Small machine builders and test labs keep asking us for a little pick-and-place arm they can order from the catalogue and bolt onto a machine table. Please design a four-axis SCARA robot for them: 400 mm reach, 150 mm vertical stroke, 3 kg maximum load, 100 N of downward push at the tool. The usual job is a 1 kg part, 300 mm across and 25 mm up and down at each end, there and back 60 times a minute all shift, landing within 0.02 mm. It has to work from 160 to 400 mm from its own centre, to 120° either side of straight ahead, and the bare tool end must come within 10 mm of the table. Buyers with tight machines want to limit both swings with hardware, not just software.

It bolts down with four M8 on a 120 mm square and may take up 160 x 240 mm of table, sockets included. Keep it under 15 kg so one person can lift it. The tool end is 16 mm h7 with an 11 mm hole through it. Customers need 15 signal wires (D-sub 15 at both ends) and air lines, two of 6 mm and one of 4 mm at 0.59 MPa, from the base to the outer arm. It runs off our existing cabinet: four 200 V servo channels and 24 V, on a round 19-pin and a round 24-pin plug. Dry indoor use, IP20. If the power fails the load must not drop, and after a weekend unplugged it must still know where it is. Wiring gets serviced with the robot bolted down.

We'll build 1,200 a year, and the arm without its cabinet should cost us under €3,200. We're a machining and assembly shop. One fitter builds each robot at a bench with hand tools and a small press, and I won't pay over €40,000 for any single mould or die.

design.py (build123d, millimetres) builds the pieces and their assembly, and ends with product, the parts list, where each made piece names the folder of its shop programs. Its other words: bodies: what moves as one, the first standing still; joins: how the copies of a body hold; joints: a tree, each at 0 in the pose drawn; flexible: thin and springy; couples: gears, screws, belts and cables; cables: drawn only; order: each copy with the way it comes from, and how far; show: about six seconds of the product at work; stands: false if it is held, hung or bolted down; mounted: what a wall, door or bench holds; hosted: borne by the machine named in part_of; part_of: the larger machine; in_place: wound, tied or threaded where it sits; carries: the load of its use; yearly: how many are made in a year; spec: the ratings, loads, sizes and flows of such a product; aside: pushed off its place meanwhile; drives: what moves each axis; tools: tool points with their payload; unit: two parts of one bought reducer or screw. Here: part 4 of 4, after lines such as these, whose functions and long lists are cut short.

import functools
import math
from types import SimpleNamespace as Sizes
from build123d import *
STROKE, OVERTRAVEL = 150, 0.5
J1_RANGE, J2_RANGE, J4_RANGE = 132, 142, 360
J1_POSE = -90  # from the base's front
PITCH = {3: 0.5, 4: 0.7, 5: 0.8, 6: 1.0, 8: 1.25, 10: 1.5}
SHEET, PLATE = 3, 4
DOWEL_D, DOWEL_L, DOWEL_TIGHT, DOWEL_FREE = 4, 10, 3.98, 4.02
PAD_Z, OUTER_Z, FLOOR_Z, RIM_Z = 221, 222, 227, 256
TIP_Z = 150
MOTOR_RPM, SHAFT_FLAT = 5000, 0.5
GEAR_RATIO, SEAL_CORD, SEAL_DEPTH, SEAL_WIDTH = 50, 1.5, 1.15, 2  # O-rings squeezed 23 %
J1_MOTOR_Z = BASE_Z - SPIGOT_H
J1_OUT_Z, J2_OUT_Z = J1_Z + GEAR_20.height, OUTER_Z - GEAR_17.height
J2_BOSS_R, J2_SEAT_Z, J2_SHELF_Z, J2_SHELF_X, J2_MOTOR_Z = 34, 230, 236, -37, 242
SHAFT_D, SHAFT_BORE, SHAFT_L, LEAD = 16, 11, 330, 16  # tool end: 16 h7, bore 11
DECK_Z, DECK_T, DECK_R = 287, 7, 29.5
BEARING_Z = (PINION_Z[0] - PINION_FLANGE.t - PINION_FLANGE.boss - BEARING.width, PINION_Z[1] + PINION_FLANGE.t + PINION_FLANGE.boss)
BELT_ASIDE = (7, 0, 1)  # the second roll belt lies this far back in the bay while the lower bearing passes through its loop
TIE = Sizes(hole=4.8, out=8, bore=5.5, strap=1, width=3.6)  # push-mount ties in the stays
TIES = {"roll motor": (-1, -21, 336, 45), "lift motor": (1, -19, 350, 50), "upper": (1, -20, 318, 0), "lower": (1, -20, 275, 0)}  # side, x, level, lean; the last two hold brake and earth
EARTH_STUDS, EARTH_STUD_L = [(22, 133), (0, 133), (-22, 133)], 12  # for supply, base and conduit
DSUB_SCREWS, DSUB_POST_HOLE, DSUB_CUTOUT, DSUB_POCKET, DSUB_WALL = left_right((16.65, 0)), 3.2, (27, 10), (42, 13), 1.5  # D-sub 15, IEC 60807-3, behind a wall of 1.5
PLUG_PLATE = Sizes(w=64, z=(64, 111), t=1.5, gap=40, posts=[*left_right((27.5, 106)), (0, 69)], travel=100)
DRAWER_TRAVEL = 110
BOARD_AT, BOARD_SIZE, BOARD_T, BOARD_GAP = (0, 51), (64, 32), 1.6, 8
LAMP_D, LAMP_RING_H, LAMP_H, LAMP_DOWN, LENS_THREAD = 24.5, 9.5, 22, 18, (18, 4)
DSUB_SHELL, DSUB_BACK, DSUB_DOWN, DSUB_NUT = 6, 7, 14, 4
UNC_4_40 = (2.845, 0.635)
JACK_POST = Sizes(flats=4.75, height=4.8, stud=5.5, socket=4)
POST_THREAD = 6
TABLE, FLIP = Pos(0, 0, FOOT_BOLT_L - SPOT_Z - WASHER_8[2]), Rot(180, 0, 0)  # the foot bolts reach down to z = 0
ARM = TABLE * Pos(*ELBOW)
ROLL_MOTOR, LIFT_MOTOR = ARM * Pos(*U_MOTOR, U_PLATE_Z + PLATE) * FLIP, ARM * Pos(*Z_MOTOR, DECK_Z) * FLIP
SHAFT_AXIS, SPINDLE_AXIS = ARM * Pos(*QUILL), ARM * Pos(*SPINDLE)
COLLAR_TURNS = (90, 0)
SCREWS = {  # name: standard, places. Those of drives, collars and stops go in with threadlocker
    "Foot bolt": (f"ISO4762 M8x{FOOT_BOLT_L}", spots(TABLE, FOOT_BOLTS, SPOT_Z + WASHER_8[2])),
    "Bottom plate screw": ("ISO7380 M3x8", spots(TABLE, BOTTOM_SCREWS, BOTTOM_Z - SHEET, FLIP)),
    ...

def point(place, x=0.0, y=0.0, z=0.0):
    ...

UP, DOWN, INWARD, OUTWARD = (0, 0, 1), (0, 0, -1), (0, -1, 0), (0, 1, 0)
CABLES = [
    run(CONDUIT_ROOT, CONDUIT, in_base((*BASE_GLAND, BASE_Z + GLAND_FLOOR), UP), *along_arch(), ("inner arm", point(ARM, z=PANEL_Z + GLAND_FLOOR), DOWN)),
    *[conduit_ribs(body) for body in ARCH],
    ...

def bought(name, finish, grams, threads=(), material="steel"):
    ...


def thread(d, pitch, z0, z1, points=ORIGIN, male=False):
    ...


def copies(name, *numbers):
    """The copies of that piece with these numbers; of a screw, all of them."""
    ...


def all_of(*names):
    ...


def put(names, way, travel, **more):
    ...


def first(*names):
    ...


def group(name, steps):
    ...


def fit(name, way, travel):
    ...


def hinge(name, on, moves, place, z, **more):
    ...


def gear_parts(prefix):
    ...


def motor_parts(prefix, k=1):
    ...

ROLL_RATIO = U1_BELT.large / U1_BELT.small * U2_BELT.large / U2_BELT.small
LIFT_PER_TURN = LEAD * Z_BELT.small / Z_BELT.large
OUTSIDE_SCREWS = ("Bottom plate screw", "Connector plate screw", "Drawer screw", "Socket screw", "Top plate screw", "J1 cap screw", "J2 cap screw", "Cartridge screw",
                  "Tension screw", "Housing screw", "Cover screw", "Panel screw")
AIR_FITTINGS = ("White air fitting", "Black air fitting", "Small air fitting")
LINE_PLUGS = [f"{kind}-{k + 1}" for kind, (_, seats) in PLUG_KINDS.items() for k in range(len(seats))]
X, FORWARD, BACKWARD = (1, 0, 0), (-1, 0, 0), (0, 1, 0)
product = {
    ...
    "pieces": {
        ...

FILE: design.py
        "Lamp holder": bought("panel indicator body M16 with LED, 24 V 20 mA", "chrome", 25,
                              thread(16, 1, 0, -12, male=True) + thread(LENS_THREAD[0], 1, LAMP_RING_H, LAMP_RING_H + LENS_THREAD[1], male=True), "brass"),
        "Lamp lens": bought("amber screw-on lens M18 x 1", "#d8500c plastic", 3, thread(LENS_THREAD[0], 1, LAMP_RING_H, LAMP_RING_H + LENS_THREAD[1] + 2), "PC"),
        "Brake release button": bought("push button 24 V 1 A, normally open, M12", "stainless steel", 10, thread(12, 1, 0, -10, male=True)),
        "User socket": bought("D-sub 15 socket with 4-40 nuts and a keyed 16-pole plug on its back", "zinc steel", 12, thread(*UNC_4_40, 0, -DSUB_NUT, DSUB_SCREWS)),
        "Jack post": bought("D-sub female screw lock 4-40 UNC, 4.8 high", "nickel", 0.9,
                            thread(*UNC_4_40, 0, -JACK_POST.stud, male=True) + thread(*UNC_4_40, JACK_POST.height, JACK_POST.height - JACK_POST.socket), "brass"),
        **{name: bought(f"snap-in socket and plug, {kind}, keyed and latched", f"{colour} plastic", grams, material="PA6") for name, kind, colour, grams in (
            ("Power plug", "4 poles at 4.2 mm, 250 V 9 A", "white", 4), ("Signal plug", "6 poles at 3 mm, 60 V 3 A", "black", 3), ("Brake plug", "2 poles at 3.96 mm, 60 V 5 A", "red", 2),
            ("Lamp plug", "2 poles at 2.5 mm, 60 V 2 A", "yellow", 1), ("Button plug", "3 poles at 2 mm, 60 V 2 A", "blue", 1))},
        "Cable tie": bought(f"push-mount cable tie {TIE.width} x 100 with stand-off foot, for a {TIE.hole} mm hole", "black plastic", 0.8, material="PA6"),
        "Bundle tie": bought(f"cable tie {TIE.width} x 100", "black plastic", 0.3, material="PA6"),
        "Earth terminal": bought("crimp ring terminal M4 for 1.5 mm2, bent 90 degrees", "zinc steel", 0.8, material="copper"),
        "Toothed washer": bought("toothed lock washer DIN 6798 A 4.3", "zinc steel", 0.15),
        "Earth stud": {"bought": f"STUD M4x{EARTH_STUD_L}"},
        "Power socket": bought("circular flange receptacle, 19 pins, 250 V 7.5 A, with a leading earth pin for 1.5 mm2", "nickel", 45, material="zinc"),
        "Signal socket": bought("circular flange receptacle, 24 pins, 60 V 3 A", "nickel", 45, material="zinc"),
        "Cell holder": bought("holder for 4 AA cells with separate leads", "black plastic", 18, material="PP"),
        "Cell": {"bought": "CELL AA"},  # ER14505 lithium, 3.6 V
        **{name: bought(f"hexagonal spacer M3 x {length}, male and female", "brass", grams, thread(3, PITCH[3], 0, -SHEET, male=True) + thread(3, PITCH[3], length, length - POST_THREAD), "brass")
           for name, length, grams in (("Board post", BOARD_GAP, 1.5), ("Plug plate post", PLUG_PLATE.gap, 8.5))},
        "Panel nut M12": {"bought": "ISO4035 M12x1"},
        "Panel nut M10": {"bought": "ISO4035 M10x1"},
        "Lamp nut": {"bought": "ISO4035 M16x1"},
        "Panel lock nut": {"bought": "ISO10511 M4"},
        "Earth nut": {"bought": "ISO4032 M4"},
        "Foot washer": {"bought": "ISO7089 M8"},
        "Slot washer": {"bought": "ISO7089 M4"},
        "Dowel": {"bought": f"ISO2338 {DOWEL_D}x{DOWEL_L}"},
        **{name: {"bought": standard, **({"finish": "stainless steel"} if name in OUTSIDE_SCREWS else {})} for name, (standard, _) in SCREWS.items()},
        # The collars stop the lift by their grip: their screws take 1.8 N m, on a degreased shaft. The other screw of that size is of the same class, so that none is mixed up
        **{name: {"bought": f"{SCREWS[name][0]} class 10.9", "finish": "zinc steel"} for name in ("Collar screw", "J2 shaft screw")},
        "Foot bolt": {"bought": SCREWS["Foot bolt"][0], "finish": "nickel", "hosted": True},  # into the machine's table
    },
    "bodies": {
        "base": ["Base-1"],
        "inner arm": all_of("Inner arm", "Arm cap-1", "Arm cap-2", "J1 cap screw", "J2 cap screw", "Stop bolt", "Dowel-2", "Dowel-3",
                            *[f"{joint} {part}" for joint in ("J1", "J2") for part in ("flexspline", "output flange", "output O-ring", "output screw")]),
        "outer arm": all_of("Outer arm", "J2 stator", "J2 encoder", "J2 motor screw", "J2 circular spline", "J2 bearing outer ring", "J2 cross rollers", "J2 lip seal",
                            "J2 flange O-ring", "J2 motor O-ring", "J2 motor flange", "J2 flange screw", "J2 spigot O-ring", "Arm earth screw",
                            *copies("Earth terminal", 4, 5, 7), *copies("Toothed washer", 4, 5, 7), *copies("Earth stud", 4, 5), *copies("Earth nut", 4, 5), *copies("Cable tie", 1, 2, 3, 4), "Bundle tie",
                            "J2 reducer screw", *copies("Nut bearing", 1, 2), "Spline nut screw", "Screw nut screw", "Lower housing", "Housing screw", "Lower bumper",
                            "Bearing cartridge", "Cartridge clamp", "Cartridge screw", "Tension screw", "Wave spring", *copies("Bearing outer ring", 1, 2),
                            *copies("Retainer washer", 1, 2), "Retainer screw", "First roll belt", "Second roll belt", "Lift belt",
                            *copies("Plate spacer", 1, 2, 3), "Roll motor plate", "Roll plate screw", "Roll motor screw", "Lift motor plate", "Lift plate screw", "Lift motor screw",
                            *copies("Belt motor stator", 1, 2), *copies("Belt motor encoder", 1, 2), "Deck", "Deck screw", *copies("Brake post", 1, 2),
                            "Brake body", "Brake screw", *copies("Slot washer", *range(1, 7)), "Left stay", "Right stay", "Stay screw", "Cover", "Cover screw", "Top panel",
                            "Panel screw", *copies("Panel lock nut", *range(1, 7)), "Conduit gland-2", "Gland cap-2", "Cable grip-2", "Gland nut",
                            "Lamp holder", "Lamp lens", "Lamp nut", "Brake release button", "User socket-2", *copies("Jack post", 3, 4),
                            *[f"{name}-2" for name in AIR_FITTINGS], *copies("Panel nut M12", 3, 4, 5), "Panel nut M10-2"),
        "spline nut": all_of("Spline nut", "Roll nut pulley", "Roll pulley screw"),
        "shaft": all_of("Shaft", *copies("Stop collar", 1, 2), "Collar screw"),
        "screw nut": all_of("Screw nut", "Lift nut pulley", "Lift pulley screw", "Upper bumper"),
        **{f"{joint} rotor": all_of(*[f"{joint} {part}" for part in ("rotor", "key", "spacer", "wave generator", "washer", "shaft screw")]) for joint in ("J1", "J2")},
        "spindle": all_of("Pinion spindle", "Spindle key", "Middle pulley", *copies("Pinion flange", 1, 2), *copies("Bearing inner ring", 1, 2)),
        "roll rotor": all_of("Belt motor rotor-1", "Roll motor pulley", "Roll set screw"),
        "lift rotor": all_of("Belt motor rotor-2", "Lift motor pulley", "Lift set screw", *copies("Large flange", 1, 2), "Brake disc"),
    },
    "joins": [
        *[[f"Dowel-{k}", piece, "press"] for k, piece in enumerate(all_of("Base", "Inner arm", "Inner arm"), 1)],
        *[[stud, "Connector plate-1", "press"] for stud in copies("Earth stud", 1, 2, 3)],
        *[[stud, "Top panel-1", "press"] for stud in copies("Earth stud", 4, 5)],
        *[[copy, "Plug plate-1", "snap"] for copy in LINE_PLUGS],
        *[[f"Cable tie-{k}", "Left stay-1" if side < 0 else "Right stay-1", "snap"] for k, (side, *_) in enumerate(TIES.values(), 1)],
        *[[f"Stop buffer-{k}", f"Base stop screw-{k}", "press"] for k in (1, 2)],
        *[[flange, "Lift motor pulley-1", "press"] for flange in copies("Large flange", 1, 2)],
        *[[piece, "Pinion spindle-1", "press"] for piece in all_of("Middle pulley", *copies("Bearing inner ring", 1, 2))],
        *[[collar, "Shaft-1", "clamp"] for collar in copies("Stop collar", 1, 2)],
        *[[cell, "Cell holder-1", "snap"] for cell in copies("Cell", 1, 2, 3, 4)],
        ["Lower bumper-1", "Lower housing-1", "glue"],
        ["Upper bumper-1", "Screw nut-1", "glue"],
    ],
    # With the elbow folded past its narrow range, the shaft can reach the back of the base: the controller keeps the tool out of a zone 200 wide behind the shoulder.
    "joints": [  # the ranges count from the arm as it stands; the lift meets its bumpers 0.5 above and 1.5 below its stroke
        hinge("shoulder", "base", "inner arm", TABLE, J1_OUT_Z - 7, range=[-J1_RANGE - J1_POSE, J1_RANGE - J1_POSE]),
        hinge("elbow", "inner arm", "outer arm", ARM, J2_OUT_Z + 7, range=[-J2_RANGE, J2_RANGE]),
        hinge("roll", "outer arm", "spline nut", SHAFT_AXIS, FLOOR_Z, range=[-J4_RANGE, J4_RANGE]),
        {"name": "lift", "type": "slide", "on": "spline nut", "moves": "shaft", "at": list(point(SHAFT_AXIS, z=FLOOR_Z)), "axis": list(UP), "range": [OVERTRAVEL - STROKE, OVERTRAVEL]},
        hinge("J1 motor", "base", "J1 rotor", TABLE, J1_MOTOR_Z),
        hinge("J2 motor", "outer arm", "J2 rotor", ARM, J2_MOTOR_Z),
        hinge("screw nut", "outer arm", "screw nut", SHAFT_AXIS, DECK_Z),
        hinge("lift motor", "outer arm", "lift rotor", LIFT_MOTOR, 0),
        hinge("spindle", "outer arm", "spindle", SPINDLE_AXIS, BEARING_Z[1]),
        hinge("roll motor", "outer arm", "roll rotor", ROLL_MOTOR, 0),
    ],
    "couples": [
        {"follows": "J1 motor", "drive": "shoulder", "ratio": -GEAR_RATIO, "between": ["J1 wave generator-1", "J1 flexspline-1"], "unit": True},
        {"follows": "J2 motor", "drive": "elbow", "ratio": GEAR_RATIO, "between": ["J2 wave generator-1", "J2 flexspline-1"], "unit": True},
        {"follows": "screw nut", "drive": "lift", "ratio": -360 / LEAD, "between": ["Screw nut-1", "Shaft-1"], "unit": True},
        {"follows": "lift motor", "drive": "screw nut", "between": ["Lift motor pulley-1", "Lift nut pulley-1"], "belt": "Lift belt-1"},
        {"follows": "spindle", "drive": "roll", "between": ["Pinion spindle-1", "Roll nut pulley-1"], "belt": "Second roll belt-1"},
        {"follows": "roll motor", "drive": "spindle", "between": ["Roll motor pulley-1", "Middle pulley-1"], "belt": "First roll belt-1"},
    ],
    # Rated: the motor's torque x the ratio x 0.75 (strain wave), 0.85 (screw and belt) or 0.9 (two belts). Peak: three times that, or the reducer's limit.
    "drives": [
        {"joint": "shoulder", "by": ["J1 stator-1", "J1 rotor-1"], "rated": 24, "peak": 56, "speed": MOTOR_RPM * 6 / GEAR_RATIO},
        {"joint": "elbow", "by": ["J2 stator-1", "J2 rotor-1"], "rated": 12, "peak": 34, "speed": MOTOR_RPM * 6 / GEAR_RATIO},
        {"joint": "lift", "by": ["Belt motor stator-2", "Belt motor rotor-2"], "rated": 125, "peak": 370, "speed": round(MOTOR_RPM / 60 * LIFT_PER_TURN), "brake": True, "with": "roll"},
        {"joint": "roll", "by": ["Belt motor stator-1", "Belt motor rotor-1"], "rated": 3.4, "peak": 10, "speed": round(MOTOR_RPM * 6 / ROLL_RATIO)},
    ],
    "tools": [{"on": "Shaft-1", "at": list(point(SHAFT_AXIS, z=TIP_Z)), "payload_kg": 3}],
    "cables": CABLES,
    # The second roll belt comes down with its cartridge. It is tensioned and locked from under the arm, where a straight driver also reaches the three screws in the finished robot.
    # The shaft goes in from below, grooved end first, with the brake lifted, and pushes the arbors out of both nuts.
    # The harness is fed through the open glands, with the cover hung on its conduit; then the grips are laid round it and the caps screwed down
    # Plugs, air tubes and earth leads are joined to the connector plate while it stands on the table behind the base, and the back-up leads to the drawer likewise.
    "order": [
        first("Base"),
        put("Dowel-1", UP, 15),
        put("Base stop screw", UP, 25), put(copies("Stop buffer", 1, 2), UP, 15),
        put("Conduit gland-1", UP, 20), put("Earth terminal-6", OUTWARD, 45), put("Toothed washer-6", OUTWARD, 45), put("Base earth screw", OUTWARD, 45),
        group("J1 drive", [
            first("Top plate"), put("J1 motor O-ring", DOWN, 10), put(motor_parts("J1"), DOWN, 50), put("J1 motor screw", DOWN, 100), put("J1 spacer", UP, 40), put("J1 key", X, 8), put("J1 flange O-ring", UP, 30),
            put(gear_parts("J1"), UP, 40), put("J1 reducer screw", UP, 40), put("J1 washer", UP, 25), put("J1 shaft screw", UP, 30), put("J1 output O-ring", UP, 15)]),
        fit("J1 drive", UP, 130),
        put("Top plate screw", UP, 45),
        group("inner arm", [first("Inner arm"), put("Dowel-2", DOWN, 35), put("Dowel-3", UP, 25), put("Stop bolt", UP, 20)]),
        fit("inner arm", UP, 50),
        put("J1 output screw", UP, 30), put("Arm cap-1", UP, 15), put("J1 cap screw", UP, 15),
        group("outer arm", [
            first("Outer arm"), put("J2 flange O-ring", DOWN, 25), put(gear_parts("J2")[1:], DOWN, 40), put("J2 reducer screw", UP, 45), put(["J2 spigot O-ring", "Earth terminal-7"], UP, 30),
            put("Toothed washer-7", UP, 30), put("Arm earth screw", UP, 30),
            group("J2 motor", [first("J2 motor flange"), put("J2 motor O-ring", UP, 10), put(motor_parts("J2"), UP, 40), put("J2 motor screw", UP, 90), put("J2 spacer", DOWN, 30), put("J2 key", X, 3),
                               put("J2 wave generator", DOWN, 25), put("J2 washer", DOWN, 15), put("J2 shaft screw", DOWN, 20)]),
            fit("J2 motor", UP, 60), put("J2 flange screw", UP, 90), put("J2 output O-ring", DOWN, 15),
            put(["Nut bearing-1", "Spline nut"], UP, 70), put("Spline nut screw", UP, 45), put("Roll nut pulley", UP, 35), put("Roll pulley screw", UP, 25),
            group("roll cartridge", [
                first("Bearing cartridge"), put("Wave spring", UP, 40), put("Second roll belt", FORWARD, 40),
                group("spindle", [first("Pinion spindle"), put("Pinion flange-1", DOWN, 12), put(["Bearing outer ring-1", "Bearing inner ring-1"], DOWN, 12), put("Pinion flange-2", UP, 22),
                                  put(["Bearing outer ring-2", "Bearing inner ring-2"], UP, 22), put("Spindle key", X, 6), put("Middle pulley", UP, 20)]),
                {**fit("spindle", UP, 45), "aside": {"Second roll belt-1": list(BELT_ASIDE)}}, put(copies("Retainer washer", 1, 2), UP, 15), put("Retainer screw", UP, 20)]),
            fit("roll cartridge", UP, 45), put("Cartridge clamp", DOWN, 15), put("Cartridge screw", DOWN, 25), put("Tension screw", DOWN, 25),
            put(copies("Plate spacer", 1, 2, 3), UP, 10),
            group("roll motor", [first("Roll motor plate"), put(motor_parts("Belt motor"), UP, 35), put("Roll motor screw", UP, 90),
                                 put("Roll motor pulley", DOWN, 25), put("Roll set screw-1", X, 8), put("Roll set screw-2", BACKWARD, 8)]),
            fit("roll motor", UP, 40), {**first("First roll belt"), "in_place": "wound"}, put(copies("Slot washer", 1, 2, 3), UP, 12), put("Roll plate screw", UP, 90),
            group("lift drive", [
                first("Deck"), put(["Nut bearing-2", "Screw nut"], DOWN, 60), put("Screw nut screw", DOWN, 40), put("Lift nut pulley", DOWN, 25), put("Lift pulley screw", DOWN, 30),
                put("Upper bumper", UP, 15),
                group("lift motor", [first("Lift motor plate"), put(motor_parts("Belt motor", 2), UP, 35), put("Lift motor screw", UP, 90),
                                     group("lift pulley", [first("Lift motor pulley"), put("Large flange-1", DOWN, 20), put("Large flange-2", UP, 15)]),
                                     fit("lift pulley", DOWN, 28), put("Lift set screw-1", X, 12), put("Lift set screw-2", BACKWARD, 12)]),
                fit("lift motor", X, 40), {**first("Lift belt"), "in_place": "wound"}, put(copies("Slot washer", 4, 5, 6), UP, 12), put("Lift plate screw", UP, 25),
                put(copies("Brake post", 1, 2), DOWN, 40), put(["Brake body", "Brake disc"], DOWN, 25), put("Brake screw", DOWN, 50)]),
            fit("lift drive", UP, 120), put("Shaft", DOWN, 300), put("Deck screw", UP, 60),
            group("lower housing", [first("Lower housing"), put("Lower bumper", DOWN, 12)]),
            fit("lower housing", DOWN, 80), put("Housing screw", DOWN, 35),
            put("Stop collar-1", DOWN, 45), put("Stop collar-2", UP, 20), *[put(f"Collar screw-{k}", point(Rot(Z=turn), y=1), 20) for k, turn in enumerate(COLLAR_TURNS, 1)]]),
        fit("outer arm", UP, 40),
        put("J2 output screw", DOWN, 35), put("Arm cap-2", DOWN, 15), put("J2 cap screw", DOWN, 15),
        group("left stay", [first("Left stay"), put("Cable tie-1", BACKWARD, 12)]), group("right stay", [first("Right stay"), put(copies("Cable tie", 2, 3, 4), INWARD, 12)]),
        fit("left stay", UP, 150), fit("right stay", UP, 150), put("Stay screw", UP, 150),
        group("top panel", [
            first("Top panel"), put(copies("Earth stud", 4, 5), UP, 15), put(["Conduit gland-2", "Brake release button", *[f"{name}-2" for name in AIR_FITTINGS]], UP, 25), put("Lamp holder", UP, 25), put("Lamp lens", UP, 10),
            put(["Gland nut", "Lamp nut", *copies("Panel nut M12", 3, 4, 5), "Panel nut M10-2"], DOWN, 25), put("User socket-2", DOWN, 25), put(copies("Jack post", 3, 4), UP, 12),
            *[put(copies(name, 4, 5), DOWN, 15) for name in ("Earth terminal", "Toothed washer", "Earth nut")]]),
        fit("top panel", UP, 35), put("Panel screw", UP, 40), put(copies("Panel lock nut", *range(1, 7)), DOWN, 15),
        put(copies("Cable grip", 1, 2), UP, 20), put(copies("Gland cap", 1, 2), UP, 20), {**first("Bundle tie"), "in_place": "tied"},
        put("Cover", UP, 230), put("Cover screw", UP, 160),
        group("connector plate", [
            first("Connector plate"), put(copies("Earth stud", 1, 2, 3), OUTWARD, 15), put(["Power socket", "Signal socket", *AIR_FITTINGS], OUTWARD, 25), put("Socket screw", OUTWARD, 25),
            put([*copies("Panel nut M12", 1, 2), "Panel nut M10-1", "User socket-1", *copies("Earth terminal", 1, 2, 3)], INWARD, 20), put(copies("Jack post", 1, 2), OUTWARD, 12),
            put(copies("Toothed washer", 1, 2, 3), INWARD, 15), put(copies("Earth nut", 1, 2, 3), INWARD, 15),
            put(copies("Plug plate post", 1, 2, 3), INWARD, 15), put("Plug plate", INWARD, 15), put("Plug plate screw", INWARD, 15), put(LINE_PLUGS, INWARD, 15)]),
        fit("connector plate", OUTWARD, PLUG_PLATE.travel), put("Connector plate screw", OUTWARD, 25),
        group("battery drawer", [
            first("Battery drawer"), put(["Cell holder", *copies("Board post", 1, 2, 3, 4)], UP, 30), put("Holder screw", UP, 20), put("Battery board", UP, 15), put("Board screw", UP, 15),
            put(copies("Cell", 1, 2, 3, 4), UP, 20)]),
        fit("battery drawer", OUTWARD, DRAWER_TRAVEL), put("Drawer screw", OUTWARD, 25),
        put("Bottom plate", DOWN, 15), put("Bottom plate screw", DOWN, 15),
        put(copies("Foot washer", 1, 2, 3, 4), UP, 15), put("Foot bolt", UP, 35),
    ],
    "show": [
        {"move": {"shoulder": -25, "elbow": 70}, "seconds": 1},
        {"move": {"lift": -130}, "seconds": 0.6},
        {"move": {"lift": 0}, "seconds": 0.6},
        {"move": {"shoulder": 85, "elbow": 40, "roll": 360}, "seconds": 1.5},
        {"move": {"lift": -130}, "seconds": 0.6},
        {"move": {"lift": 0}, "seconds": 0.6},
        {"move": {"shoulder": 0, "elbow": 0, "roll": 0}, "seconds": 1.4},
    ],
    "stands": False,
    "part_of": "assembly machine",  # the robot is sold alone, and is bolted to the table of the machine that it serves
    "mounted": all_of("Base", "Foot bolt"),
    "spec": {"grams": 13300, "volts": 200, "watts": 500, "ip": 20,
             "loads": [{"on": "Shaft-1", "newtons": 100, "way": list(UP), "at": list(point(SHAFT_AXIS, z=TIP_Z))}]},
    "carries": [{"on": ["Shaft-1"], "newtons": 30}],
}
